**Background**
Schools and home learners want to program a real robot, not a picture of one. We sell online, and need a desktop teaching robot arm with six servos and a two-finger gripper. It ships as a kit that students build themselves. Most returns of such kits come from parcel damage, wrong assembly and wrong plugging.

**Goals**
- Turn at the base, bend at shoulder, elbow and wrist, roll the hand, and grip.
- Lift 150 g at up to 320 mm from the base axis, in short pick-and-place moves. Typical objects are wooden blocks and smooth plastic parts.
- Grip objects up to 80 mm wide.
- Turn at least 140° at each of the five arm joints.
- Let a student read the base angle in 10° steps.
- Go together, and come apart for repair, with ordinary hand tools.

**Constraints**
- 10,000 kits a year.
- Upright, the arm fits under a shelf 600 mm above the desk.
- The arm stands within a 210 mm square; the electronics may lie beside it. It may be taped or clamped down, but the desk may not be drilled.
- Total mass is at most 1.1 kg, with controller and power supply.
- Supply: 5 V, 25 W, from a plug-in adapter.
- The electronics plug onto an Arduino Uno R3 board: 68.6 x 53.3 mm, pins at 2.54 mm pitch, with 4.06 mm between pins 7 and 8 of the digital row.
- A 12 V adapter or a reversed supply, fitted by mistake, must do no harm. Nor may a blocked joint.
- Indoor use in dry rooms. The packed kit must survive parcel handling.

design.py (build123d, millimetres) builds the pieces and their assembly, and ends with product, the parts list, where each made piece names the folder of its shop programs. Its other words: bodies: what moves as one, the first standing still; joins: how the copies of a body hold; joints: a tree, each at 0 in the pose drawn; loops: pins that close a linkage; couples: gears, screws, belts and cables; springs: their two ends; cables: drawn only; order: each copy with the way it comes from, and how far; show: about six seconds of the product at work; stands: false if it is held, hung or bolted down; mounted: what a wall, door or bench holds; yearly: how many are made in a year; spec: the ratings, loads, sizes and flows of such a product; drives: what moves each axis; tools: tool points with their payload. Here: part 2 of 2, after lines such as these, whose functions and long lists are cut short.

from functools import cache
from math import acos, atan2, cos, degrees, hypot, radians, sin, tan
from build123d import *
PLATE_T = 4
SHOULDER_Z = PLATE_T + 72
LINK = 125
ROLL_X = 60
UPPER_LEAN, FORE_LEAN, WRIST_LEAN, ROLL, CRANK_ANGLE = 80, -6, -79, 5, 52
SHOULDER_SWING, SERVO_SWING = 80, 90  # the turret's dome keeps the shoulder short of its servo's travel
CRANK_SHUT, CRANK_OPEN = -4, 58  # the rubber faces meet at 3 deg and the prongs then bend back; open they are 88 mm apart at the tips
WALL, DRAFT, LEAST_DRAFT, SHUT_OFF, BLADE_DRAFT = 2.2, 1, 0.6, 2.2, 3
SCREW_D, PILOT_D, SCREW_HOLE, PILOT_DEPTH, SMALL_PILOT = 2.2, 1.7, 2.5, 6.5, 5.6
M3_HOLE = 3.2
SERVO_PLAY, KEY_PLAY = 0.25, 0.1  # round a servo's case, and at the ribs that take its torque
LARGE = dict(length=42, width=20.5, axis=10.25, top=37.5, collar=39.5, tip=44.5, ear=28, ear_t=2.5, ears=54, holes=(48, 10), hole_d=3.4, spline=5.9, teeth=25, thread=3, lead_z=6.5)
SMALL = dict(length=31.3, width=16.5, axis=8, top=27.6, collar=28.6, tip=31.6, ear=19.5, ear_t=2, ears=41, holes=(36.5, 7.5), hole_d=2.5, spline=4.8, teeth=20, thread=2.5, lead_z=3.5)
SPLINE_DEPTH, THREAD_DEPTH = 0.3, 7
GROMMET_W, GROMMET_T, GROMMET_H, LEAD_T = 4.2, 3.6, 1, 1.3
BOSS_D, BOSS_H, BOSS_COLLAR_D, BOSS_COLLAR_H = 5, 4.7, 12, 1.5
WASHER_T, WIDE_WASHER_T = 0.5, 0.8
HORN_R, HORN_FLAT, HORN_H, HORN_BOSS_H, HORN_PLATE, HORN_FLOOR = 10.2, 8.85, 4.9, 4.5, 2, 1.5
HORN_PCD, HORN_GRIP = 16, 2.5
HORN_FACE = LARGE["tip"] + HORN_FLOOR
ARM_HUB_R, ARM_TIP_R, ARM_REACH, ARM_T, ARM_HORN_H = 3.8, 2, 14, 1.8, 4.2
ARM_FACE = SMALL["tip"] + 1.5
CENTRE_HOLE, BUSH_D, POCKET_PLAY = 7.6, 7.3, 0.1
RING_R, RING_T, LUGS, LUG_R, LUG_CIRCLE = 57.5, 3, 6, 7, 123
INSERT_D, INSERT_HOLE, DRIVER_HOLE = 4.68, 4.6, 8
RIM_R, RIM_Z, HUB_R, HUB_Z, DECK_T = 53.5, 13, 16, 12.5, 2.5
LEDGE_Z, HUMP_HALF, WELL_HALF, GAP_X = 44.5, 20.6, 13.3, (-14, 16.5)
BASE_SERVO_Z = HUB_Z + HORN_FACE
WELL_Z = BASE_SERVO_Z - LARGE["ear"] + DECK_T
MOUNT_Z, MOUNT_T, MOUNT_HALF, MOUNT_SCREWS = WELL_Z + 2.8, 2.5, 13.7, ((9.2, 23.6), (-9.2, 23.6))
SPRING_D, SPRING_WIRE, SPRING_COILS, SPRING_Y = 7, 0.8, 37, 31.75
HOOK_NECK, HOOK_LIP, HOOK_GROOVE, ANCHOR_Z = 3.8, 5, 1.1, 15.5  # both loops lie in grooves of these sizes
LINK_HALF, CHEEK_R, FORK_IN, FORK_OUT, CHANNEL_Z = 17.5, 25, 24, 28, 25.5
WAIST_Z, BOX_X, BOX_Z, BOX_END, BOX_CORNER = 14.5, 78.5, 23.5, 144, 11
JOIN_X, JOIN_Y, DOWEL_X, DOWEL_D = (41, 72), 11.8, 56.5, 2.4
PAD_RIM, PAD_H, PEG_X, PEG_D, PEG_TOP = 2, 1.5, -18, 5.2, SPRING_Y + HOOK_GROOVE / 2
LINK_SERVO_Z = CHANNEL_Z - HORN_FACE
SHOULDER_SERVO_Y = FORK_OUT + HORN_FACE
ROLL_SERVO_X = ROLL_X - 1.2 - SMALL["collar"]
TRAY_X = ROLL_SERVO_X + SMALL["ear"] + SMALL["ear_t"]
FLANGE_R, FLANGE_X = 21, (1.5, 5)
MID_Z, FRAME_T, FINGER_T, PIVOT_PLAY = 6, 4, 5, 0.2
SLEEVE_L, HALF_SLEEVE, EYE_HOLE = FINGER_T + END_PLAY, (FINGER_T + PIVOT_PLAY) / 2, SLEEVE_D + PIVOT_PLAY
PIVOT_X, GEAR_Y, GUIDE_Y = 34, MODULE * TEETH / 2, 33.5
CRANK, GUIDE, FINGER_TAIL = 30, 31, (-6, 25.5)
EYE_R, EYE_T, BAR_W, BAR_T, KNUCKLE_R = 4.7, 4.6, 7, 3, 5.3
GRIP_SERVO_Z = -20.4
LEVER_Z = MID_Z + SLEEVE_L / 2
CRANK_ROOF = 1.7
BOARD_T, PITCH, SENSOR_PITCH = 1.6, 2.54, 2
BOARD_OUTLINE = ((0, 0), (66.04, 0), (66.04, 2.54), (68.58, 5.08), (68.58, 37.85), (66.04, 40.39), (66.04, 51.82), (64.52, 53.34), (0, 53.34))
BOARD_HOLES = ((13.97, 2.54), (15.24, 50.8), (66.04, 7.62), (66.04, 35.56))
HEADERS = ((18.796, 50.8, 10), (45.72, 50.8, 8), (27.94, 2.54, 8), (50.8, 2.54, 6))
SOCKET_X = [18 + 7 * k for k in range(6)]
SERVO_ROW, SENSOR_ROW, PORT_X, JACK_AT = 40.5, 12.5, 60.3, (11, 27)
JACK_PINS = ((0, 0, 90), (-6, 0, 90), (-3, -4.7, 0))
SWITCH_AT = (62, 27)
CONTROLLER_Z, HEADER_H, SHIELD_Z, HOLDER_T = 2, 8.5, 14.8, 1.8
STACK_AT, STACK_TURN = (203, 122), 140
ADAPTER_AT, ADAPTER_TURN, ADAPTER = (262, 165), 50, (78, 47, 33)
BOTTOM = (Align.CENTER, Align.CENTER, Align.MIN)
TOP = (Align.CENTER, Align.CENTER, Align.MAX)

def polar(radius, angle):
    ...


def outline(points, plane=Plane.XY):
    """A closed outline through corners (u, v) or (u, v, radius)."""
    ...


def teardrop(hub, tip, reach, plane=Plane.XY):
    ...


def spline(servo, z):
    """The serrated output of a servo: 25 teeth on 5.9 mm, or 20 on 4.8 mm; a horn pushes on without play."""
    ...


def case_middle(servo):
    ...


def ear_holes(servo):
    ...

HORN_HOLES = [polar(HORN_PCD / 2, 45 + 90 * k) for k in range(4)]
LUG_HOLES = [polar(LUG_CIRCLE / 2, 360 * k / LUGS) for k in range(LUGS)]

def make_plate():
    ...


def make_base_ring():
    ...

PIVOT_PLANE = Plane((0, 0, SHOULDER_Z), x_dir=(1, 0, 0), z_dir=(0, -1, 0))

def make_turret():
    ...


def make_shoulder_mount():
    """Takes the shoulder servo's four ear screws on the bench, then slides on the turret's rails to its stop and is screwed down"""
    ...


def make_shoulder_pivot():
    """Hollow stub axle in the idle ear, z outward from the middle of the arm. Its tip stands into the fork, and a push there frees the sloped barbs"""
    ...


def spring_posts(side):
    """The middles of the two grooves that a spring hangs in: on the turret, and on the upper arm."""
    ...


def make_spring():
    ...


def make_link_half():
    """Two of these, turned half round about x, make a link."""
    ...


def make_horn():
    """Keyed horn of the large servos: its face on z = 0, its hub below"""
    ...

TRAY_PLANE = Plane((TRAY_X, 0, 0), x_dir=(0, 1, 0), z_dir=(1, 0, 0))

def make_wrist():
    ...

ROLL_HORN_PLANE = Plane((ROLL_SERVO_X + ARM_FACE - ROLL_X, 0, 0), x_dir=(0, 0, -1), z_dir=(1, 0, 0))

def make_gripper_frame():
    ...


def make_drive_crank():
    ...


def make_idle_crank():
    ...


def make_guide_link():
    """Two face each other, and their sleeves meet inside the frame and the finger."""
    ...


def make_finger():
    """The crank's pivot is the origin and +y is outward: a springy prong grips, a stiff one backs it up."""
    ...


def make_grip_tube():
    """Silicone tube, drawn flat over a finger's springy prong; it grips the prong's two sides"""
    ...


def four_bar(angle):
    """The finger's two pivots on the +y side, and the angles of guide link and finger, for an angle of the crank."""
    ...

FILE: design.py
# Bought servos


def servo_case(servo):
    middle, length, width = case_middle(servo), servo["length"], servo["width"]
    with BuildPart() as case:
        with BuildSketch():
            with Locations((middle, 0)):
                RectangleRounded(length, width, 1.2)
        extrude(amount=servo["top"])
        chamfer(case.edges().group_by(Axis.Z)[0] + case.edges().group_by(Axis.Z)[-1], 0.4)
        for z in (6.5, servo["ear"] - 2.5):  # seams of the three-part case
            with BuildSketch(Plane.XY.offset(z)):
                with Locations((middle, 0)):
                    Rectangle(length + 1, width + 1)
                    RectangleRounded(length - 0.5, width - 0.5, 1, mode=Mode.SUBTRACT)
            extrude(amount=0.3, mode=Mode.SUBTRACT)
        with BuildSketch(Plane.XY.offset(servo["ear"])):
            with Locations((middle, 0)):
                RectangleRounded(servo["ears"], width - 2.5, 2.5)
            with Locations(*ear_holes(servo)):
                Circle(servo["hole_d"] / 2, mode=Mode.SUBTRACT)
        extrude(amount=servo["ear_t"])
        with Locations((0, 0, servo["top"])):
            Cylinder(servo["spline"] / 2 + 3, servo["collar"] - servo["top"], align=BOTTOM)
        with Locations((0, 0, servo["collar"])):
            Hole(servo["spline"] / 2 + 0.05, 7)
        Cylinder(BOSS_COLLAR_D / 2, BOSS_COLLAR_H, align=TOP)
        Cylinder(BOSS_D / 2, BOSS_H, align=TOP)
        with Locations((0, 0, -BOSS_H)):
            Cylinder(servo["thread"] / 2, THREAD_DEPTH, align=BOTTOM, mode=Mode.SUBTRACT)
        with Locations((middle, 0, 0)):
            with GridLocations(length - 5, width - 5, 2, 2):  # heads of the four case screws
                Cylinder(1.8, 1, align=BOTTOM, mode=Mode.SUBTRACT)
                with Locations((0, 0, 0.2)):
                    Cone(1.1, 1.5, 0.8, align=BOTTOM)
        with Locations((servo["axis"], 0, servo["lead_z"])):  # the grommet, where the lead leaves
            Box(2 * GROMMET_H, GROMMET_W, GROMMET_T)
            Box(3, GROMMET_W - 1, GROMMET_T - 1, mode=Mode.SUBTRACT)
    return case.part


def servo_output(servo):
    with BuildPart() as output:
        with Locations((0, 0, servo["collar"] + 0.2)):
            Cylinder(servo["spline"] / 2, 7.1, align=TOP)
        extrude(spline(servo, servo["collar"] + 0.2), amount=servo["tip"] - servo["collar"] - 0.2, dir=(0, 0, 1))
        with Locations((0, 0, servo["tip"])):
            Hole(servo["thread"] / 2, THREAD_DEPTH)
    return output.part


def make_large_servo_case():
    return servo_case(LARGE)


def make_large_servo_output():
    return servo_output(LARGE)


def make_small_servo_case():
    return servo_case(SMALL)


def make_small_servo_output():
    return servo_output(SMALL)


def make_small_servo_horn():
    with BuildPart() as horn:
        extrude(teardrop(ARM_HUB_R, ARM_TIP_R, ARM_REACH), amount=ARM_T, dir=(0, 0, -1))
        Cylinder(ARM_HUB_R, ARM_HORN_H, align=TOP)
        extrude(spline(SMALL, SMALL["tip"] - ARM_FACE), amount=ARM_HORN_H, dir=(0, 0, -1), mode=Mode.SUBTRACT)
        Hole(1.4)
    return horn.part


def make_idler_bush():
    """Slips over a servo's rear boss, in that servo's coordinates."""
    with BuildPart() as bush:
        with Locations((0, 0, -BOSS_COLLAR_H - 0.2)):
            Cylinder(BUSH_D / 2, FORK_OUT + PIVOT_PLAY + LINK_SERVO_Z - BOSS_COLLAR_H - 0.2, align=TOP)
        chamfer(bush.edges().group_by(Axis.Z)[-1], 0.4)
        Cylinder(BOSS_D / 2 + 0.03, BOSS_H, align=TOP, mode=Mode.SUBTRACT)
        Hole(M3_HOLE / 2)
    return bush.part


# Fasteners


def pan_screw(d, length, head_d, head_h, pointed=False):
    tip = [(0.2, -length), (d / 2, 0.8 * d - length)] if pointed else [(0.38 * d, -length), (d / 2, 0.12 * d - length)]
    with BuildPart() as screw:
        revolve(outline([(0, -length), *tip, (d / 2, 0), (head_d / 2, 0), (head_d / 2, head_h, 0.6 * head_h), (0, head_h)], Plane.XZ), Axis.Z)
        for angle in (0, 90):
            with BuildSketch(Plane.XZ.rotated((0, 0, angle))):
                Polygon((-0.28 * head_d, head_h), (-0.1 * head_d, 0.3 * head_h), (0.1 * head_d, 0.3 * head_h), (0.28 * head_d, head_h), align=None)
            extrude(amount=0.12 * d, both=True, mode=Mode.SUBTRACT)
    return screw.part


def make_peg_screw():
    """Its flat head is the lip of a spring's groove"""
    with BuildPart() as screw:
        revolve(outline([(0, -6), (0.2, -6), (SCREW_D / 2, 0.8 * SCREW_D - 6), (SCREW_D / 2, 0), (HOOK_LIP / 2, 0), (HOOK_LIP / 2, 0.8, 0.4), (0, 0.8)], Plane.XZ), Axis.Z)
        with Locations(*[Pos(0, 0, 0.8) * Rot(0, 0, angle) for angle in (0, 90)]):
            Box(1.9, 0.5, 0.7, align=TOP, mode=Mode.SUBTRACT)
    return screw.part


def washer(bore, outside, thickness):
    with BuildPart() as ring:
        Cylinder(outside / 2, thickness, align=BOTTOM)
        Hole(bore / 2)
    return ring.part


def make_plate_insert():
    with BuildPart() as insert:
        Cylinder(INSERT_D / 2, PLATE_T, align=BOTTOM)
        chamfer(insert.edges().group_by(Axis.Z)[-1], 0.3)
        Hole(1.5)
    return insert.part


def make_lock_nut():
    with BuildPart() as nut:
        with BuildSketch():
            RegularPolygon(5.5 / 2, 6, major_radius=False)
        extrude(amount=2.4)
        Cylinder(2.6, 4, align=BOTTOM)
        fillet(nut.edges().group_by(Axis.Z)[-1], 0.6)
        Hole(1.5)
    return nut.part


# Electrics


def pin_row(count, pitch=PITCH):
    return [((k - (count - 1) / 2) * pitch, 0) for k in range(count)]


HEADER_AT = [Pos(x + (count - 1) * PITCH / 2, y) for x, y, count in HEADERS]
SERVO_SOCKET_AT = [Pos(x, SERVO_ROW) * Rot(0, 0, 90) for x in SOCKET_X]
SENSOR_SOCKET_AT = [Pos(x, SENSOR_ROW) * Rot(0, 0, -90) for x in SOCKET_X]
SERIAL_AT, I2C_AT = Pos(PORT_X, SERVO_ROW) * Rot(0, 0, 90), Pos(PORT_X, SENSOR_ROW + 1.5) * Rot(0, 0, -90)
PIN, PIN_TOP, CONTACT_GRIP, JACK_AXIS, SOCKET_BASE = 0.64, 10.6, 0.04, 6.5, 3.2
HEADER_HOLE, SOCKET_HOLE, SENSOR_HOLE, SWITCH_HOLE, JACK_SLOT = 1, 1.2, 0.75, 0.8, (3, 1)


def make_shield():
    rows = [*((at, count, HEADER_HOLE) for at, (_, _, count) in zip(HEADER_AT, HEADERS)), *((at, 3, SOCKET_HOLE) for at in SERVO_SOCKET_AT),
            (SERIAL_AT, 4, SOCKET_HOLE), (I2C_AT, 4, SOCKET_HOLE), (Pos(*SWITCH_AT) * Rot(0, 0, 90), 3, SWITCH_HOLE)]
    with BuildPart() as board:
        extrude(outline(BOARD_OUTLINE), amount=BOARD_T, dir=(0, 0, 1))
        with Locations(*BOARD_HOLES):
            Hole(M3_HOLE / 2)
        for at, count, drill in rows:
            with Locations(*[at * Pos(*pin) for pin in pin_row(count)]):
                Hole(drill / 2)
        with Locations(*[at * Pos(*pin) for at in SENSOR_SOCKET_AT for pin in pin_row(3, SENSOR_PITCH)]):
            Hole(SENSOR_HOLE / 2)
        with BuildSketch():
            with Locations(*[Pos(*JACK_AT) * Pos(x, y) * Rot(0, 0, turn) for x, y, turn in JACK_PINS]):
                SlotOverall(*JACK_SLOT)
        extrude(amount=BOARD_T, mode=Mode.SUBTRACT)
    return board.part


def make_controller():
    """Uno R3 board: sockets at 2.54 mm, USB socket, power jack and chip."""
    top = CONTROLLER_Z + BOARD_T
    with BuildPart() as board:
        extrude(outline(BOARD_OUTLINE, Plane.XY.offset(CONTROLLER_Z)), amount=BOARD_T, dir=(0, 0, 1))
        with Locations(*BOARD_HOLES):
            Hole(M3_HOLE / 2)
        for at, (_, _, count) in zip(HEADER_AT, HEADERS):
            with Locations(at):
                Box((count - 1) * PITCH + 1, 1, CONTROLLER_Z, align=BOTTOM)
            with Locations(at * Pos(0, 0, top)):
                Box(count * PITCH, PITCH, HEADER_H, align=BOTTOM)
                with Locations(*[(x, y, 2) for x, y in pin_row(count)]):
                    Box(PIN - CONTACT_GRIP, PIN - CONTACT_GRIP, HEADER_H, align=BOTTOM, mode=Mode.SUBTRACT)
        for at, size, mouth in (((1.8, 38.1), (16.2, 12, 10.8), (8.4, 7.6)), ((5.2, 7.6), (14, 9, 10.8), (6.3, 6.3))):
            with Locations((*at, top)):
                Box(*size, align=BOTTOM)
                with Locations((-size[0] / 2, 0, size[2] / 2)):
                    Box(16, *mouth, mode=Mode.SUBTRACT)
            with Locations((at[0] + 3, at[1], 0)):
                Box(2, 5, CONTROLLER_Z, align=BOTTOM)
        with Locations((46.5, 16.4, top)):
            Box(35, 8, 7, align=BOTTOM)
    return board.part


def make_controller_holder():
    """The clear tray that the controller is sold in: posts with pins for its four holes, a low rim, and a tab with two holes."""
    length, width = BOARD_OUTLINE[3][0], BOARD_OUTLINE[-1][1]
    with BuildPart() as holder:
        extrude(outline([(-14, -2, 3), (length + 2, -2, 3), (length + 2, width + 2, 3), (-14, width + 2, 3)]), amount=HOLDER_T, dir=(0, 0, -1))
        with Locations((length / 2, -1.2), (length / 2, width + 1.2)):
            Box(length - 4, 1.6, CONTROLLER_Z + BOARD_T, align=BOTTOM)
        with Locations(*BOARD_HOLES):
            Cylinder(2, CONTROLLER_Z, align=BOTTOM)
            Cylinder(M3_HOLE / 2 + CONTACT_GRIP / 2, CONTROLLER_Z + BOARD_T, align=BOTTOM)
        with Locations((-10, 3), (-10, width - 3)):
            Hole(M3_HOLE / 2)
    return holder.part


def stacking_header(count):
    with BuildPart() as header:
        Box(count * PITCH, PITCH, HEADER_H, align=BOTTOM)
        with Locations(*pin_row(count)):
            Box(PIN, PIN, SHIELD_Z - CONTROLLER_Z - 2, align=TOP)
            with Locations((0, 0, HEADER_H)):
                Box(1, 1, 6, align=TOP, mode=Mode.SUBTRACT)
    return header.part


def keyed_socket(count):
    """Friction-lock header at 2.54 mm; its back wall lets a plug in one way only."""
    with BuildPart() as socket:
        Box(count * PITCH, 5.8, SOCKET_BASE, align=BOTTOM)
        with Locations((0, -2.45)):
            Box((count - 1) * PITCH, 0.9, 11, align=BOTTOM)
        with Locations(*[(x, y, -3.2) for x, y in pin_row(count)]):
            Box(PIN, PIN, PIN_TOP + 3.2, align=BOTTOM)
    return socket.part


def make_analogue_socket():
    """JST PH header B3B-PH-K: its shroud and its 2 mm pitch keep a servo's plug off the controller's 5 V"""
    length, width, height, wall, floor, offset = 7.9, 4.5, 6, 0.5, 1.8, -0.55
    with BuildPart() as socket:
        with Locations((0, offset)):
            Box(length, width, height, align=BOTTOM)
        with Locations((0, offset, floor)):
            Box(length - 2 * wall, width - 2 * wall, height, align=BOTTOM, mode=Mode.SUBTRACT)
        with Locations((0, offset + width / 2, floor)):  # slot for the plug's key
            Box(3, 3 * wall, height, align=BOTTOM, mode=Mode.SUBTRACT)
        with Locations(*[(x, y, -3.4) for x, y in pin_row(3, SENSOR_PITCH)]):
            Box(0.5, 0.5, 3.4 + height - wall, align=BOTTOM)
    return socket.part


def make_servo_plug():
    with BuildPart() as plug:
        with Locations((0, 0.4)):
            Box(3 * PITCH + 0.4, 4.8, 12.5, align=BOTTOM)
        with Locations((PITCH + 0.8, -2.4), (-PITCH - 0.8, -2.4)):
            Box(1, 0.9, 8, align=BOTTOM)
        with Locations(*pin_row(3)):
            Box(PIN - CONTACT_GRIP, PIN - CONTACT_GRIP, 8.5, align=BOTTOM, mode=Mode.SUBTRACT)
        with Locations((0, 0, PIN_TOP - SOCKET_BASE - 0.5)):  # room for the wires' crimps
            Box(3 * PITCH - 1, 2.6, 6, align=BOTTOM, mode=Mode.SUBTRACT)
    return plug.part


def make_power_jack():
    """5.5 x 2.1 mm barrel jack, its mouth toward -x."""
    with BuildPart() as jack:
        with Locations((-6.5, 0)):
            Box(14.4, 9, JACK_AXIS, align=BOTTOM)
        with Locations((-6.5, 0, JACK_AXIS)):
            Cylinder(4.4, 14.4, rotation=(0, 90, 0))
        with Locations((-12, 0)):
            Box(3.4, 9, 11, align=BOTTOM)
        with Locations((-9, 0, JACK_AXIS)):
            Cylinder(2.8, 9.4, rotation=(0, 90, 0), mode=Mode.SUBTRACT)
        with Locations((-8, 0, JACK_AXIS)):
            Cylinder(1.05 + CONTACT_GRIP / 2, 8, rotation=(0, 90, 0))
        with Locations(*[Pos(x, y, -3.2) * Rot(0, 0, turn) for x, y, turn in JACK_PINS]):
            Box(2.6, 0.5, 7, align=BOTTOM)
    return jack.part


def make_power_plug():
    with BuildPart() as plug:
        revolve(outline([(1.05, 0), (2.75, 0), (2.75, 9.5), (4.8, 9.5, 0.6), (4.8, 26, 3), (2.4, 36), (0, 36), (0, 9), (1.05, 9)], Plane.XZ), Axis.Z)
    return plug.part


def make_power_adapter():
    length, width, height = ADAPTER
    with BuildPart() as adapter:
        Box(length, height, width, align=BOTTOM)
        fillet(adapter.edges(), 4)
        with BuildSketch(Plane((length / 2 - 20, height / 2, width / 2), x_dir=(0, 0, 1), z_dir=(0, 1, 0))):  # CEE 7/16 plug
            SlotOverall(35.3, 13.7)
        extrude(amount=18)
        with Locations(*[(length / 2 - 20, height / 2 + 27, width / 2 + z) for z in (-9.3, 9.3)]):
            Cylinder(2, 19, rotation=(90, 0, 0))
        with Locations((-length / 2 - 5, 0, 8)):
            Cone(2.4, 4, 12, rotation=(0, 90, 0))
    return adapter.part


# Places


def link_frame(at, angle):
    return Plane(at, x_dir=(sin(radians(angle)), 0, cos(radians(angle))), z_dir=(0, -1, 0)).location


FLIP = Rot(180, 0, 0)
UPPER = link_frame((0, 0, SHOULDER_Z), UPPER_LEAN)
FORE = link_frame((UPPER * Pos(LINK, 0, 0)).position, FORE_LEAN)
WRIST = link_frame((FORE * Pos(LINK, 0, 0)).position, WRIST_LEAN)
HAND = WRIST * Pos(ROLL_X, 0, 0) * Rot(ROLL, 0, 0)

LARGE_AT = [Pos(0, 0, BASE_SERVO_Z) * FLIP,
            Plane((0, SHOULDER_SERVO_Y, SHOULDER_Z), x_dir=(0, 0, 1), z_dir=(0, -1, 0)).location,
            UPPER * Pos(LINK, 0, LINK_SERVO_Z),
            FORE * Pos(LINK, 0, LINK_SERVO_Z)]
HORN_AT = [Pos(0, 0, HUB_Z) * FLIP, UPPER * Pos(0, 0, -FORK_OUT), FORE * Pos(0, 0, CHANNEL_Z), WRIST * Pos(0, 0, CHANNEL_Z)]
SMALL_AT = [WRIST * TRAY_PLANE.offset(ROLL_SERVO_X - TRAY_X).location, HAND * Pos(PIVOT_X, GEAR_Y, GRIP_SERVO_Z)]
SMALL_HORN_AT = [HAND * ROLL_HORN_PLANE.location, SMALL_AT[1] * Pos(0, 0, ARM_FACE) * Rot(0, 0, CRANK_ANGLE)]
SMALL_HORN_GRIP = [FLANGE_X[1] - ROLL_HORN_PLANE.origin.X, CRANK_ROOF]
REAR_AT = [at * Pos(0, 0, -FORK_OUT - PIVOT_PLAY - LINK_SERVO_Z) * FLIP for at in LARGE_AT[2:]]

# Ear screws go in from the output's side at the base, and from the back elsewhere
EAR_AT = [at * Pos(x, y, LARGE["ear"] + LARGE["ear_t"]) if k == 0 else at * Pos(x, y, LARGE["ear"]) * FLIP for k, at in enumerate(LARGE_AT) for x, y in ear_holes(LARGE)]
SMALL_EAR_AT = [at * Pos(x, y, SMALL["ear"]) * FLIP for at in SMALL_AT for x, y in ear_holes(SMALL)]
HALF_AT = [UPPER, UPPER * FLIP, FORE, FORE * FLIP]

KNUCKLE, TAIL, GUIDE_ANGLE, FINGER_ANGLE = four_bar(CRANK_ANGLE)
SIDES = (1, -1)
CRANK_AT = [HAND * Pos(PIVOT_X, s * GEAR_Y, LEVER_Z) * Rot(0, 0, s * CRANK_ANGLE) for s in SIDES]
FINGER_AT = [HAND * Pos(KNUCKLE.X, s * KNUCKLE.Y, MID_Z) * Rot(0, 0, s * FINGER_ANGLE) * Rot(90 - 90 * s, 0, 0) for s in SIDES]
GRIP_TUBE_AT = [at * Pos(49, 3.33, 0) * Rot(0, 0, -2.86) for at in FINGER_AT]  # along the springy prong
GUIDE_AT = [HAND * Pos(PIVOT_X, s * GUIDE_Y, MID_Z) * Rot(0, 0, s * GUIDE_ANGLE) * Rot(turn, 0, 0) * Pos(0, 0, HALF_SLEEVE) for s in SIDES for turn in (0, 180)]
LONG_PIVOTS = [(x, s * y) for s in SIDES for x, y in ((PIVOT_X, GUIDE_Y), (TAIL.X, TAIL.Y))]
SHORT_PIVOTS = [(KNUCKLE.X, KNUCKLE.Y), (KNUCKLE.X, -KNUCKLE.Y), (PIVOT_X, -GEAR_Y)]
CRANK_WASHER_AT = [HAND * Pos(x, y, LEVER_Z - SLEEVE_L) * FLIP for x, y in SHORT_PIVOTS]
NUT_AT = [HAND * Pos(x, y, MID_Z - HALF_SLEEVE - EYE_T) * FLIP for x, y in LONG_PIVOTS] + [at * Pos(0, 0, WASHER_T) for at in CRANK_WASHER_AT]

STACK = Pos(*STACK_AT, HOLDER_T) * Rot(0, 0, STACK_TURN)
SHIELD_TOP = STACK * Pos(0, 0, SHIELD_Z + BOARD_T)
PLUG_AT = [SHIELD_TOP * at * Pos(0, 0, SOCKET_BASE) for at in SERVO_SOCKET_AT]
POWER_PLUG_AT = SHIELD_TOP * Pos(JACK_AT[0] - 4.3, JACK_AT[1], JACK_AXIS) * Rot(0, -90, 0)
ADAPTER_PLACE = Pos(*ADAPTER_AT) * Rot(0, 0, ADAPTER_TURN)


def spring_place(side):
    low, high = spring_posts(side)
    along = (high - low).normalized()
    return Plane(low - along * (HOOK_NECK / 2 + SPRING_WIRE), x_dir=Vector(0, 1, 0).cross(along), z_dir=along).location


if __name__ == "__main__":
    link_half, horn, guide_link, finger, spring = make_link_half(), make_horn(), make_guide_link(), make_finger(), make_spring()
    grip_tube = make_grip_tube()
    large_case, large_output, idler_bush = make_large_servo_case(), make_large_servo_output(), make_idler_bush()
    small_case, small_output, small_horn = make_small_servo_case(), make_small_servo_output(), make_small_servo_horn()
    short_screw, long_screw, insert = pan_screw(SCREW_D, 7, 4.2, 1.8, True), pan_screw(SCREW_D, 8, 4.2, 1.8, True), make_plate_insert()
    m3 = {length: pan_screw(3, length, 5.6, 2.4) for length in (6, 10, 16, 20)}
    small_centre_screw, lock_nut = pan_screw(2.5, 8, 5, 2.1), make_lock_nut()
    ear_washer, crank_washer, wide_washer, peg_screw = washer(2.7, 6, WASHER_T), washer(3.2, 7, WASHER_T), washer(3.2, 9, WIDE_WASHER_T), make_peg_screw()
    socket, port, analogue_socket, servo_plug, header_8 = keyed_socket(3), keyed_socket(4), make_analogue_socket(), make_servo_plug(), stacking_header(8)
    assembly = Compound(children=[
        make_plate(),  # Plate-1
        make_base_ring(),  # Base ring-1
        make_turret(),  # Turret-1
        make_shoulder_mount(),  # Shoulder mount-1
        PIVOT_PLANE.location * make_shoulder_pivot(),  # Shoulder pivot-1
        *[at * link_half for at in HALF_AT],  # Link half
        *[at * horn for at in HORN_AT],  # Horn
        *[spring_place(side) * spring for side in SIDES],  # Spring
        WRIST * make_wrist(),  # Wrist-1
        HAND * make_gripper_frame(),  # Gripper frame-1
        CRANK_AT[0] * make_drive_crank(),  # Drive crank-1
        CRANK_AT[1] * make_idle_crank(),  # Idle crank-1
        *[at * guide_link for at in GUIDE_AT],  # Guide link
        *[at * finger for at in FINGER_AT],  # Finger
        *[at * grip_tube for at in GRIP_TUBE_AT],  # Grip tube
        *[at * large_case for at in LARGE_AT],  # Large servo case
        *[at * Pos(0, 0, -HORN_FACE) * large_output for at in HORN_AT],  # Large servo output
        *[at * idler_bush for at in LARGE_AT[2:]],  # Idler bush
        *[at * small_case for at in SMALL_AT],  # Small servo case
        *[at * Pos(0, 0, -ARM_FACE) * small_output for at in SMALL_HORN_AT],  # Small servo output
        *[at * small_horn for at in SMALL_HORN_AT],  # Small servo horn
        *[Pos(x, y) * insert for x, y in LUG_HOLES],  # Plate insert
        *[Pos(x, y, PLATE_T + RING_T) * m3[6] for x, y in LUG_HOLES],  # Plate screw
        *[Pos(x, y, MOUNT_Z + MOUNT_T) * short_screw for x, y in MOUNT_SCREWS],  # Mount screw
        *[at * ear_washer for at in EAR_AT],  # Ear washer
        *[at * Pos(0, 0, WASHER_T) * long_screw for at in EAR_AT],  # Ear screw
        *[at * Pos(x, JOIN_Y, WALL) * long_screw for at in HALF_AT for x in JOIN_X],  # Link screw
        *[at * Pos(PEG_X, 0, PEG_TOP) * peg_screw for at in HALF_AT[:2]],  # Peg screw
        *[at * Pos(x, y, HORN_GRIP) * short_screw for at in HORN_AT for x, y in HORN_HOLES],  # Horn screw
        *[at * short_screw for at in SMALL_EAR_AT],  # Small ear screw
        *[at * m3[6] for at in HORN_AT],  # Centre screw
        *[at * Pos(0, 0, grip) * small_centre_screw for at, grip in zip(SMALL_HORN_AT, SMALL_HORN_GRIP)],  # Small centre screw
        *[at * wide_washer for at in REAR_AT],  # Rear washer
        *[at * Pos(0, 0, WIDE_WASHER_T) * m3[10] for at in REAR_AT],  # Rear screw
        *[HAND * Pos(x, y, MID_Z + HALF_SLEEVE + EYE_T) * m3[20] for x, y in LONG_PIVOTS],  # Guide screw
        *[HAND * Pos(x, y, LEVER_Z + EYE_T) * m3[16] for x, y in SHORT_PIVOTS],  # Crank screw
        *[at * crank_washer for at in CRANK_WASHER_AT],  # Crank washer
        *[at * lock_nut for at in NUT_AT],  # Lock nut
        STACK * make_controller_holder(),  # Controller holder-1
        STACK * make_controller(),  # Controller board-1
        STACK * Pos(0, 0, SHIELD_Z) * make_shield(),  # Shield-1
        SHIELD_TOP * HEADER_AT[0] * stacking_header(10),  # Header 10 way-1
        *[SHIELD_TOP * at * header_8 for at in HEADER_AT[1:3]],  # Header 8 way
        SHIELD_TOP * HEADER_AT[3] * stacking_header(6),  # Header 6 way-1
        *[SHIELD_TOP * at * socket for at in SERVO_SOCKET_AT],  # Servo socket
        *[SHIELD_TOP * at * analogue_socket for at in SENSOR_SOCKET_AT],  # Analogue socket
        SHIELD_TOP * SERIAL_AT * port,  # Serial socket-1
        SHIELD_TOP * I2C_AT * port,  # I2C socket-1
        SHIELD_TOP * Pos(*JACK_AT) * make_power_jack(),  # Power jack-1
        *[at * servo_plug for at in PLUG_AT],  # Servo plug
        POWER_PLUG_AT * make_power_plug(),  # Power plug-1
        ADAPTER_PLACE * make_power_adapter(),  # Power adapter-1
    ])


def copies(name, *numbers):
    return [f"{name}-{n}" for n in numbers]


def four(name, group):
    return copies(name, *range(4 * group - 3, 4 * group + 1))


def point(frame, x=0, y=0, z=0):
    return [round(v, 3) for v in (frame * Pos(x, y, z)).position]


def way(frame, x=0, y=0, z=0, length=1):
    return [round(v * length, 6) for v in ((frame * Pos(x, y, z)).position - frame.position).normalized()]


def put(names, frame=Location(), direction=(0, 0, 1), travel=30):
    return {"put": names if isinstance(names, list) else [names], "from": way(frame, *direction), "travel": travel}


def large_servo(n):
    return [f"Large servo case-{n}", f"Large servo output-{n}"]


def ear_steps(n):
    return [put(four(name, n), EAR_AT[4 * n - 1]) for name in ("Ear washer", "Ear screw")]


def link_steps(n, rear):
    """Link n is closed over servo n + 2, and its rear half screwed on."""
    frame, servo = HALF_AT[2 * n - 2], n + 2
    return [put(large_servo(servo), frame, (0, 0, -1), 45), *ear_steps(servo), put(rear, frame, (0, 0, -1), 40),
            put(copies("Link screw", 4 * n - 3, 4 * n - 2), frame), put(copies("Link screw", 4 * n - 1, 4 * n), frame, (0, 0, -1))]


def fork_steps(n, fork, frame):
    """A fork slides over the horn of servo n, and is screwed to it and to the rear boss."""
    return [put(f"Horn-{n}", frame, travel=12), put(fork, frame, (1, 0, 0), 50), put(four("Horn screw", n), frame, travel=12), put(f"Centre screw-{n}", frame, travel=12),
            *[put(f"{name}-{n - 2}", frame, (0, 0, -1), 12) for name in ("Idler bush", "Rear washer", "Rear screw")]]


def horn_copies(n):
    return [f"Horn-{n}", f"Large servo output-{n}", f"Centre screw-{n}", *four("Horn screw", n)]


def case_copies(n):
    return [f"Large servo case-{n}", *four("Ear washer", n), *four("Ear screw", n)]


def link_copies(n):
    return [*copies("Link half", 2 * n - 1, 2 * n), *four("Link screw", n), *horn_copies(n + 1), *case_copies(n + 2), f"Idler bush-{n}", f"Rear washer-{n}", f"Rear screw-{n}"]


def hinge(name, on, moves, at, axis, travel=None):
    return {"name": name, "type": "hinge", "on": on, "moves": moves, "at": at, "axis": axis, **({"range": travel} if travel else {})}


def swing(angle, half=SERVO_SWING):
    return [-half - angle, half - angle]


def made(folder, material, finish):
    return {"folder": folder, "material": material, "finish": finish}


def bought(name, material, finish, grams, **more):
    return {"bought": name, "material": material, "finish": finish, "grams": grams, **more}


def tapped(servo, start, end):
    return [{"male": False, "d": servo["thread"], "pitch": 0.5 if servo is LARGE else 0.45, "from": [0, 0, start], "to": [0, 0, end]}]


ORANGE, IVORY, HAND_Z = "#e8590f plastic", "#f1edda plastic", way(HAND, z=1)
LARGE_SERVO = "hobby servo SR431, double output, metal gears, ball bearings, potentiometer, 180 deg, 5 V, 1.2 N m"
SMALL_SERVO = "hobby servo SR311, metal gears, ball bearings, potentiometer, 180 deg, 5 V, 0.3 N m"
HEADER_COPIES = ["Header 10 way-1", "Header 8 way-1", "Header 8 way-2", "Header 6 way-1"]
SOCKET_COPIES = [*copies("Servo socket", *range(1, 7)), *copies("Analogue socket", *range(1, 7)), "Serial socket-1", "I2C socket-1", "Power jack-1"]
FORK_SHIFT = HORN_H - HORN_FLOOR + KEY_PLAY
PLUG_COPIES, INSERT_COPIES = copies("Servo plug", *range(1, 7)), copies("Plate insert", *range(1, LUGS + 1))

# Leads
LEAD_D, WRAP_D, BUNDLE_R = 2.4, 9, 2.6
WORLD = Location()


def stations(body, frame, *rows):
    return [[body, point(frame, *at), way(frame, *heading)] for at, heading in rows]


def bundled(route, n, radius=BUNDLE_R):
    """The place of lead n among six that follow one route without twisting."""
    last = Vector(route[0][2])
    side, placed = last.cross(Vector(0, 0, 1)).normalized(), []
    for body, at, heading in route:
        side -= (last + Vector(heading)) * (side.dot(Vector(heading)) / (1 + last.dot(Vector(heading))))
        last = Vector(heading)
        placed.append([body, point(Plane(at, x_dir=side, z_dir=heading).location, *polar(radius, 60 * n)), heading])
    return placed


def servo_exit(body, frame, servo):
    return stations(body, frame, ((servo["axis"] - 1.4, 0, servo["lead_z"]), (1, 0, 0)))


def through_forearm(y, z):
    return stations("forearm", FORE, ((74, y, z), (-1, 0, 0)), ((38, y, z), (-1, 0, 0)), ((25 + y, 17, z), (-0.2, 1, 0)))


def over_upper_arm(z):
    """Along the link's face, and round the edge of its arch into the fork."""
    return stations("upper arm", UPPER, ((72, 21, z), (-1, 0, 0)), ((37, 20, z), (-1, -0.05, 0)), ((22, 13, z - 1), (-1, -0.9, -0.1)))


def through_well(layer):
    """The leads lie one above another between the base servo and the well's wall, below all that the upper arm sweeps"""
    y, z = -(LARGE["width"] / 2 + WELL_HALF) / 2, WELL_Z + 3 + layer * (LEAD_D + 0.1)
    return stations("turret", WORLD, ((WELL_Z + 10 - z, y - 1, 55), (0, 0, -1)), ((-11, y, z), (-1, 0, 0)), ((-47, y, z), (-1, 0, 0)))


# The loop on the shoulder's axis, inside the sweep of the fork's arch, pays out for the elbow; the loops on the desk for the base
SHOULDER_LOOP = stations("turret", WORLD, ((0, 10, 79), (0, 0.2, -1)), ((0, 3, 69), (0, -1, 0)), ((0, -4, 82), (0, 0, 1)), ((0, -11, 96), (0, -1, 0)), ((0, -17, 80), (0, 0.1, -1)))
WRAP = [*stations("turret", WORLD, ((-54, -25, 43), (0.3, -1, 0.2)), ((-29, -54, 48), (0.8, -0.5, -0.2))), *stations("base", WORLD, ((2, -63, 35), (1, 0, -0.5)), ((31, -59, 21), (1, 0.05, -0.35)))]
DESK = stations("base", WORLD, ((66, -66, 13), (1, 0, 0)), ((86, -36, 12), (-0.2, 1, 0)), ((66, 34, 14), (0, 1, 0)), ((108, 72, 12), (0.6, 1, 0)), ((100, 116, 16), (0.2, 1, 0.5)))
ARM_ROUTES = {
    1: servo_exit("turret", LARGE_AT[0], LARGE) + stations("turret", WORLD, ((15, 0, 59), (0, 0, 1)), ((12, -7, 68), (-0.5, -1, 0))),
    2: servo_exit("turret", LARGE_AT[1], LARGE) + stations("turret", WORLD, ((-11, 66, 96), (-1, -0.2, 0)), ((-31, 55, 70), (-0.5, -0.5, -1)), ((-52, 26, 48), (-0.5, -1, -0.3)), ((-60, -3, 43), (0, -1, 0))),
    3: servo_exit("upper arm", LARGE_AT[2], LARGE) + stations("upper arm", UPPER, ((BOX_END, 0, -16), (1, 0.1, 0)), ((151, 10, -14), (0, 1, 0.2)), ((132, 22, -10), (-1, 0.2, 0.1))) + over_upper_arm(-6),
    4: servo_exit("forearm", LARGE_AT[3], LARGE) + stations("forearm", FORE, ((BOX_END, 0, -16), (1, -0.1, 0)), ((151, -10, -16), (0, -1, 0)), ((128, -22, -15), (-1, -0.1, 0.1)), ((97, -18, -2), (-1, 0.5, 0.2)))
    + through_forearm(-2.5, -2.5) + over_upper_arm(-2.5),
    5: servo_exit("wrist", SMALL_AT[0], SMALL) + stations("wrist", WRIST, ((33, 17, 6), (-0.3, 0, 1)), ((26, 8, 13), (-0.2, -1, 0)), ((25, -14, 9), (-0.3, -1, -0.3)))
    + stations("forearm", FORE, ((148, -9, 5), (-0.6, -1, 0)), ((132, -16, 5), (-1, 0, 0)), ((95, -15, 5), (-1, 0.2, 0))) + through_forearm(2.8, 0) + over_upper_arm(0.5),
    6: servo_exit("hand", SMALL_AT[1], SMALL) + stations("hand", HAND, ((50, 4, -15), (0, -1, 0.1)), ((34, -8, -12), (-1, -0.3, 0.2)), ((17, -13, MID_Z), (-0.3, -0.1, 1)), ((5, -27, 19), (-0.5, -1, 0)))
    + stations("wrist", WRIST, ((54, -42, -4), (-0.5, 0, -1)), ((28, -25, -14), (-1, 0.2, 0.3))) + stations("forearm", FORE, ((150, -10, 0), (-0.5, -1, 0.2)), ((132, -16, 2), (-1, 0.1, 0)), ((95, -13, 2), (-1, 0.2, 0)))
    + through_forearm(-2.5, 2.5) + over_upper_arm(3.5),
}


def servo_lead(n):
    plug = stations("base", PLUG_AT[n - 1], ((17, 11, 27 - n / 2), (-1, -0.5, 0.4)), ((0, 0, PIN_TOP - SOCKET_BASE), (0, 0, -1)))
    turret = {1: through_well(0), 2: []}.get(n, bundled(SHOULDER_LOOP, n) + through_well(7 - n))
    route = ARM_ROUTES[n] + turret + bundled(WRAP, 2 - n) + bundled(WRAP + DESK, 2 - n, 2 * BUNDLE_R)[len(WRAP):] + plug
    return {"d": LEAD_D, "finish": "black plastic", "through": route}


product = {
    "name": "Six-servo desktop teaching robot arm with gripper",
    "yearly": 10000,
    "pieces": {
        "Plate": made("plate", "plywood", "maple"),
        "Base ring": made("base_ring", "acetal (POM)", ORANGE),  # the ABS turret slides on it
        "Turret": made("turret", "ABS", ORANGE),
        "Shoulder mount": made("shoulder_mount", "ABS", ORANGE),
        "Shoulder pivot": made("shoulder_pivot", "acetal (POM)", ORANGE),
        "Link half": made("link_half", "ABS", ORANGE),
        "Horn": made("horn", "PA6-GF30", ORANGE),
        "Spring": made("spring", "spring steel", "zinc steel"),
        "Wrist": made("wrist", "ABS", ORANGE),
        "Gripper frame": made("gripper_frame", "PA6", IVORY),
        "Drive crank": made("drive_crank", "PA6", IVORY),
        "Idle crank": made("idle_crank", "PA6", IVORY),
        "Guide link": made("guide_link", "PA6", IVORY),
        "Finger": made("finger", "PA6", IVORY),
        "Shield": made("shield", "FR4", "#e06a1c plastic"),
        "Large servo case": bought(LARGE_SERVO, "PA6-GF30", "black plastic", 60, threads=tapped(LARGE, -BOSS_H, THREAD_DEPTH - BOSS_H)),
        "Large servo output": bought(LARGE_SERVO, "brass", "brass", 2, threads=tapped(LARGE, LARGE["tip"], LARGE["tip"] - THREAD_DEPTH)),
        "Idler bush": bought("idler bush for a double-output servo, 5 x 7.3 x 6", "acetal (POM)", "black plastic", 0.2),
        "Small servo case": bought(SMALL_SERVO, "PA6-GF30", "black plastic", 26),
        "Small servo output": bought(SMALL_SERVO, "brass", "brass", 1, threads=tapped(SMALL, SMALL["tip"], SMALL["tip"] - THREAD_DEPTH)),
        "Small servo horn": bought("single-arm servo horn, 20-tooth spline", "PA6", "white plastic", 0.3),
        "Grip tube": bought("soft silicone tube 4 x 6, 32 long", "silicone rubber", "black plastic", 0.6),
        "Plate insert": bought("barbed press-in insert for wood M3 x 4, for a 4.6 hole", "brass", "brass", 0.35, threads=[{"male": False, "d": 3, "pitch": 0.5, "from": [0, 0, PLATE_T], "to": [0, 0, 0]}]),
        "Plate screw": {"bought": "ISO7045 M3x6"},
        "Mount screw": {"bought": "TAPPING 2.2x7"},
        "Peg screw": bought("wafer-head tapping screw 2.2 x 6, head 5 x 0.8, cross recess", "steel", "zinc steel", 0.25, threads=[{"male": True, "d": SCREW_D, "pitch": -0.8, "from": [0, 0, 0], "to": [0, 0, -6]}]),
        "Ear washer": {"bought": "ISO7089 M2.5"},
        "Ear screw": {"bought": "TAPPING 2.2x8"},
        "Link screw": {"bought": "TAPPING 2.2x8"},
        "Horn screw": {"bought": "TAPPING 2.2x7"},
        "Small ear screw": {"bought": "TAPPING 2.2x7"},
        "Centre screw": {"bought": "ISO7045 M3x6", "finish": "blackened steel"},
        "Small centre screw": {"bought": "ISO7045 M2.5x8"},
        "Rear washer": bought("large washer ISO7093 M3, 9 x 0.8", "steel", "zinc steel", 0.35),
        "Rear screw": {"bought": "ISO7045 M3x10"},
        "Guide screw": {"bought": "ISO7045 M3x20"},
        "Crank screw": {"bought": "ISO7045 M3x16"},
        "Crank washer": {"bought": "ISO7089 M3"},
        "Lock nut": {"bought": "ISO10511 M3"},
        "Controller holder": bought("board holder for an Arduino Uno R3", "PS", "clear", 11),
        "Controller board": bought("Arduino Uno R3 controller board, 5 V", "FR4", "#15505f plastic", 25),
        **{f"Header {n} way": bought(f"stacking pin socket 1x{n}, 2.54 mm pitch, 3 A", "PBT-GF30", "black plastic", 0.12 * n) for n in (6, 8, 10)},
        "Servo socket": bought("friction-lock header 1x3, 2.54 mm pitch, 4 A", "PA6", ORANGE, 0.3),
        "Analogue socket": bought("shrouded header JST PH B3B-PH-K 1x3, 2 mm pitch, 2 A", "PA6", "white plastic", 0.2),
        "Serial socket": bought("friction-lock header 1x4, 2.54 mm pitch, 4 A", "PA6", "#e3b71b plastic", 0.4),
        "I2C socket": bought("friction-lock header 1x4, 2.54 mm pitch, 4 A", "PA6", "#1f6f94 plastic", 0.4),
        "Power jack": bought("DC barrel socket 5.5 x 2.1, for boards, 5 A", "PBT-GF30", "black plastic", 1.5),
        "Servo plug": bought("keyed servo plug 1x3, 2.54 mm pitch, 4 A", "PA6", "white plastic", 0.4),
        "Power plug": bought("DC plug 5.5 x 2.1, 5 A", "PVC", "black plastic", 4),
        "Power adapter": bought("plug-in power supply 230 V to 5 V, 5 A, 25 W, constant-current limit, double insulated", "PC V0", "black plastic", 110),
    },

    "bodies": {
        "base": ["Plate-1", "Base ring-1", *horn_copies(1)],
        "turret": ["Turret-1", "Shoulder mount-1", *copies("Mount screw", 1, 2), "Shoulder pivot-1", *case_copies(1), *case_copies(2), "Spring-1", "Spring-2"],
        "upper arm": [*link_copies(1), *copies("Peg screw", 1, 2)],
        "forearm": link_copies(2),
        "wrist": ["Wrist-1", *horn_copies(4), "Small servo case-1", *four("Small ear screw", 1)],
        "hand": ["Gripper frame-1", "Small servo output-1", "Small servo horn-1", "Small centre screw-1", "Small servo case-2", *four("Small ear screw", 2)],
        "drive crank": ["Drive crank-1", "Small servo output-2", "Small servo horn-2", "Small centre screw-2", "Crank screw-1", "Crank washer-1", "Lock nut-5"],
        "idle crank": ["Idle crank-1", *copies("Crank screw", 2, 3), *copies("Crank washer", 2, 3), *copies("Lock nut", 6, 7)],
        **{f"guide {n}": [f"{name}-{k}" for name in ("Guide link", "Guide screw", "Lock nut") for k in (2 * n - 1, 2 * n)] for n in (1, 2)},
        **{f"finger {n}": [f"Finger-{n}", f"Grip tube-{n}"] for n in (1, 2)},
    },
    "joins": [
        *[[name, "Plate-1", "press"] for name in INSERT_COPIES],
        ["Shoulder pivot-1", "Turret-1", "snap"],
        *[[f"Grip tube-{n}", f"Finger-{n}", "press"] for n in (1, 2)],
        *[[name, "Shield-1", "solder"] for name in HEADER_COPIES + SOCKET_COPIES],
        *[[name, "Controller board-1", "press"] for name in HEADER_COPIES],
        *[[f"Servo plug-{n}", f"Servo socket-{n}", "press"] for n in range(1, 7)],
        ["Power plug-1", "Power jack-1", "press"],
        ["Controller board-1", "Controller holder-1", "press"],
    ],
    "joints": [
        hinge("base", "base", "turret", [0, 0, HUB_Z], [0, 0, 1], swing(0)),
        hinge("shoulder", "turret", "upper arm", point(UPPER), [0, 1, 0], swing(UPPER_LEAN, SHOULDER_SWING)),
        hinge("elbow", "upper arm", "forearm", point(FORE), [0, 1, 0], swing(FORE_LEAN - UPPER_LEAN)),
        hinge("wrist pitch", "forearm", "wrist", point(WRIST), [0, 1, 0], swing(WRIST_LEAN - FORE_LEAN)),
        hinge("wrist roll", "wrist", "hand", point(HAND), way(HAND, x=1), swing(ROLL)),
        hinge("gripper", "hand", "drive crank", point(CRANK_AT[0]), HAND_Z, [CRANK_SHUT - CRANK_ANGLE, CRANK_OPEN - CRANK_ANGLE]),
        hinge("idle crank", "hand", "idle crank", point(CRANK_AT[1]), HAND_Z),
        *[hinge(f"guide {n}", "hand", f"guide {n}", point(HAND, PIVOT_X, s * GUIDE_Y, MID_Z), HAND_Z) for n, s in zip((1, 2), SIDES)],
        *[hinge(f"finger {n}", crank, f"finger {n}", point(FINGER_AT[n - 1]), HAND_Z) for n, crank in ((1, "drive crank"), (2, "idle crank"))],
    ],
    "couples": [{"follows": "idle crank", "drive": "gripper", "ratio": -1, "between": ["Idle crank-1", "Drive crank-1"]}],
    "loops": [{"between": [f"finger {n}", f"guide {n}"], "at": point(FINGER_AT[n - 1], *FINGER_TAIL), "axis": HAND_Z} for n in (1, 2)],
    "springs": [{"copy": f"Spring-{n}", "from": ["turret", list(spring_posts(s)[0])], "to": ["upper arm", list(spring_posts(s)[1])]} for n, s in zip((1, 2), SIDES)],
    # The servos' maker gives stall torque and no-load speed at 4.8 V; two thirds of stall is taken as rated
    "drives": [
        *[{"joint": joint, "by": large_servo(n), "rated": 0.8, "peak": 1.2, "speed": 300} for n, joint in enumerate(("base", "shoulder", "elbow", "wrist pitch"), 1)],
        *[{"joint": joint, "by": [f"Small servo case-{n}", f"Small servo output-{n}"], "rated": 0.2, "peak": 0.3, "speed": 429} for n, joint in enumerate(("wrist roll", "gripper"), 1)],
    ],
    "tools": [{"on": "Finger-1", "at": point(FINGER_AT[0], 45, 2.7), "payload_kg": 0.15}],
    # Inlet rail, 5 V 5 A: adapter > supply cord > jack > 6.3 A fuse > surge clamp > reverse-polarity transistor.
    # Servo rail, 5 V 5 A: from the inlet through the soft-start transistor, which pin 12 drives through the power switch; over 5.8 V it is held off.
    # Controller's rail, 7.8 V 0.25 A: from the inlet through a fuse and a step-up converter to its VIN pin; its own 5 V feeds the sensor sockets.
    # Lead 1 base, 2 shoulder, 3 elbow, 4 wrist pitch: pins 11, 10, 9, 6, each behind a 1.1 A fuse.
    # Lead 5 wrist roll, 6 gripper: pins 5, 3, each behind a 0.75 A fuse.
    # Each lead has three wires (0 V, 5 V, pulse); motor bridge and potentiometer are inside the servo. The switch cuts all drives.
    # Every servo, analogue, I2C and serial socket has 0 V on pin 1, 5 V on pin 2 and its signals after them.
    "cables": [
        *[servo_lead(n) for n in ARM_ROUTES],
        {"d": WRAP_D, "finish": "#b9c2cf plastic", "through": WRAP},
        {"d": 3.5, "finish": "black plastic", "through": stations("base", POWER_PLUG_AT, ((0, 0, 35.8), (0, 0, 1)), ((-14, -14, 56), (-0.5, -1, 0.2))) + stations("base", ADAPTER_PLACE, ((-ADAPTER[0] / 2 - 10.8, 0, 8), (1, 0, 0)))},
    ],
    "order": [
        {"group": "plate", "steps": [{"put": ["Plate-1"]}, put(INSERT_COPIES, direction=(0, 0, -1), travel=10)]},
        {"group": "ring", "steps": [{"put": ["Base ring-1"]}, put("Horn-1"), put(four("Horn screw", 1), direction=(0, 0, -1))]},
        {"group": "shoulder servo", "steps": [{"put": ["Shoulder mount-1"]}, put(large_servo(2), direction=(0, 1, 0)), *ear_steps(2)]},
        {"group": "horn half", "steps": [{"put": ["Link half-2"]}, put("Horn-2", UPPER, (0, 0, -1)), put(four("Horn screw", 2), UPPER)]},
        {"group": "upper arm", "steps": [{"put": ["Link half-1"]}, *link_steps(1, "@horn half"), put("Peg screw-1", UPPER), put("Peg screw-2", UPPER, (0, 0, -1))]},
        {"group": "turret", "steps": [
            {"put": ["Turret-1"]},
            {"put": ["@shoulder servo"], "path": [[0, -48, 0], [0, 0, 80]]}, put(copies("Mount screw", 1, 2), travel=70),
            put(large_servo(1), direction=(0, 0, -1), travel=65), *ear_steps(1),
            {"put": ["@upper arm"], "path": [[0, -FORK_SHIFT, 0], [10, 0, 10], [0, FORK_SHIFT - PIVOT_PLAY, 0], [0, 0, 70]]},
            put("Centre screw-2", UPPER, travel=95), put("Shoulder pivot-1", UPPER, travel=35),
            # Each spring goes up slack through the turret's open underside and onto its peg, and is then drawn down onto its post: 5 mm, with the arm upright
            *[{"put": [f"Spring-{n}"], "path": [[0, 2 * s, 0], way(spring_place(s), z=-1, length=90)]} for n, s in zip((1, 2), SIDES)]]},
        {"group": "base", "steps": [{"put": ["@plate"]}, put("@ring"), put(copies("Plate screw", *range(1, LUGS + 1)), travel=10), put("@turret"), put("Centre screw-1", direction=(0, 0, -1))]},
        {"put": ["@base"]},
        {"group": "forearm", "steps": [{"put": ["Link half-3"]}, *link_steps(2, "Link half-4")]},
        *fork_steps(3, "@forearm", FORE),
        {"group": "wrist", "steps": [{"put": ["Wrist-1"]}, put(["Small servo case-1", "Small servo output-1"], WRIST, (-1, 0, 0), 90), put(four("Small ear screw", 1), WRIST, (-1, 0, 0), 12)]},
        *fork_steps(4, "@wrist", WRIST),
        put("Small servo horn-1", HAND, (1, 0, 0)),
        {"group": "hand", "steps": [{"put": ["Gripper frame-1"]}, put(["Small servo case-2", "Small servo output-2"], HAND, (0, 0, -1), 40), put(four("Small ear screw", 2), HAND, (0, 0, -1))]},
        put("@hand", HAND, (1, 0, 0)), put("Small centre screw-1", HAND, (1, 0, 0), 60),
        put("Small servo horn-2", HAND), put("Drive crank-1", HAND), put("Small centre screw-2", HAND),
        put("Idle crank-1", HAND), put(copies("Finger", 1, 2), HAND, (0, 0, -1)), put(copies("Crank screw", 1, 2, 3), HAND),
        put(copies("Crank washer", 1, 2, 3), HAND, (0, 0, -1)), put(copies("Lock nut", 5, 6, 7), HAND, (0, 0, -1)),
        put(copies("Guide link", 1, 3), HAND), put(four("Guide screw", 1), HAND), put(copies("Guide link", 2, 4), HAND, (0, 0, -1)), put(four("Lock nut", 1), HAND, (0, 0, -1)),
        *[put(f"Grip tube-{n}", at, (1, 0, 0), 40) for n, at in zip((1, 2), GRIP_TUBE_AT)],
        put("Controller holder-1"), put("Controller board-1"),
        {"group": "shield", "steps": [{"put": ["Shield-1"]}, put(HEADER_COPIES + SOCKET_COPIES)]},
        put("@shield"), put(PLUG_COPIES), put("Power adapter-1"), put("Power plug-1", POWER_PLUG_AT),
    ],
    "show": [
        {"move": {"shoulder": -80, "elbow": 86, "wrist pitch": 73}, "seconds": 1.2},
        {"move": {"base": -35, "shoulder": -59, "elbow": 156, "wrist pitch": 122, "wrist roll": 80, "gripper": 5}, "seconds": 1.3},
        {"move": {"gripper": -40}, "seconds": 0.5},
        {"move": {"shoulder": -80, "elbow": 145}, "seconds": 0.5},
        {"move": {"base": 65, "wrist roll": -5}, "seconds": 0.9},
        {"move": {"shoulder": -59, "elbow": 156}, "seconds": 0.5},
        {"move": {"gripper": 5}, "seconds": 0.4},
        {"move": {"shoulder": -75, "elbow": 90, "wrist pitch": 60}, "seconds": 0.6},
        {"move": {"base": 0, "shoulder": 0, "elbow": 0, "wrist pitch": 0, "wrist roll": 0, "gripper": 0}, "seconds": 1},
    ],
    "stands": False,
    "mounted": ["Plate-1", "Controller board-1"],
    "spec": {"grams": 793 + 165, "volts": 5, "watts": 25},
}
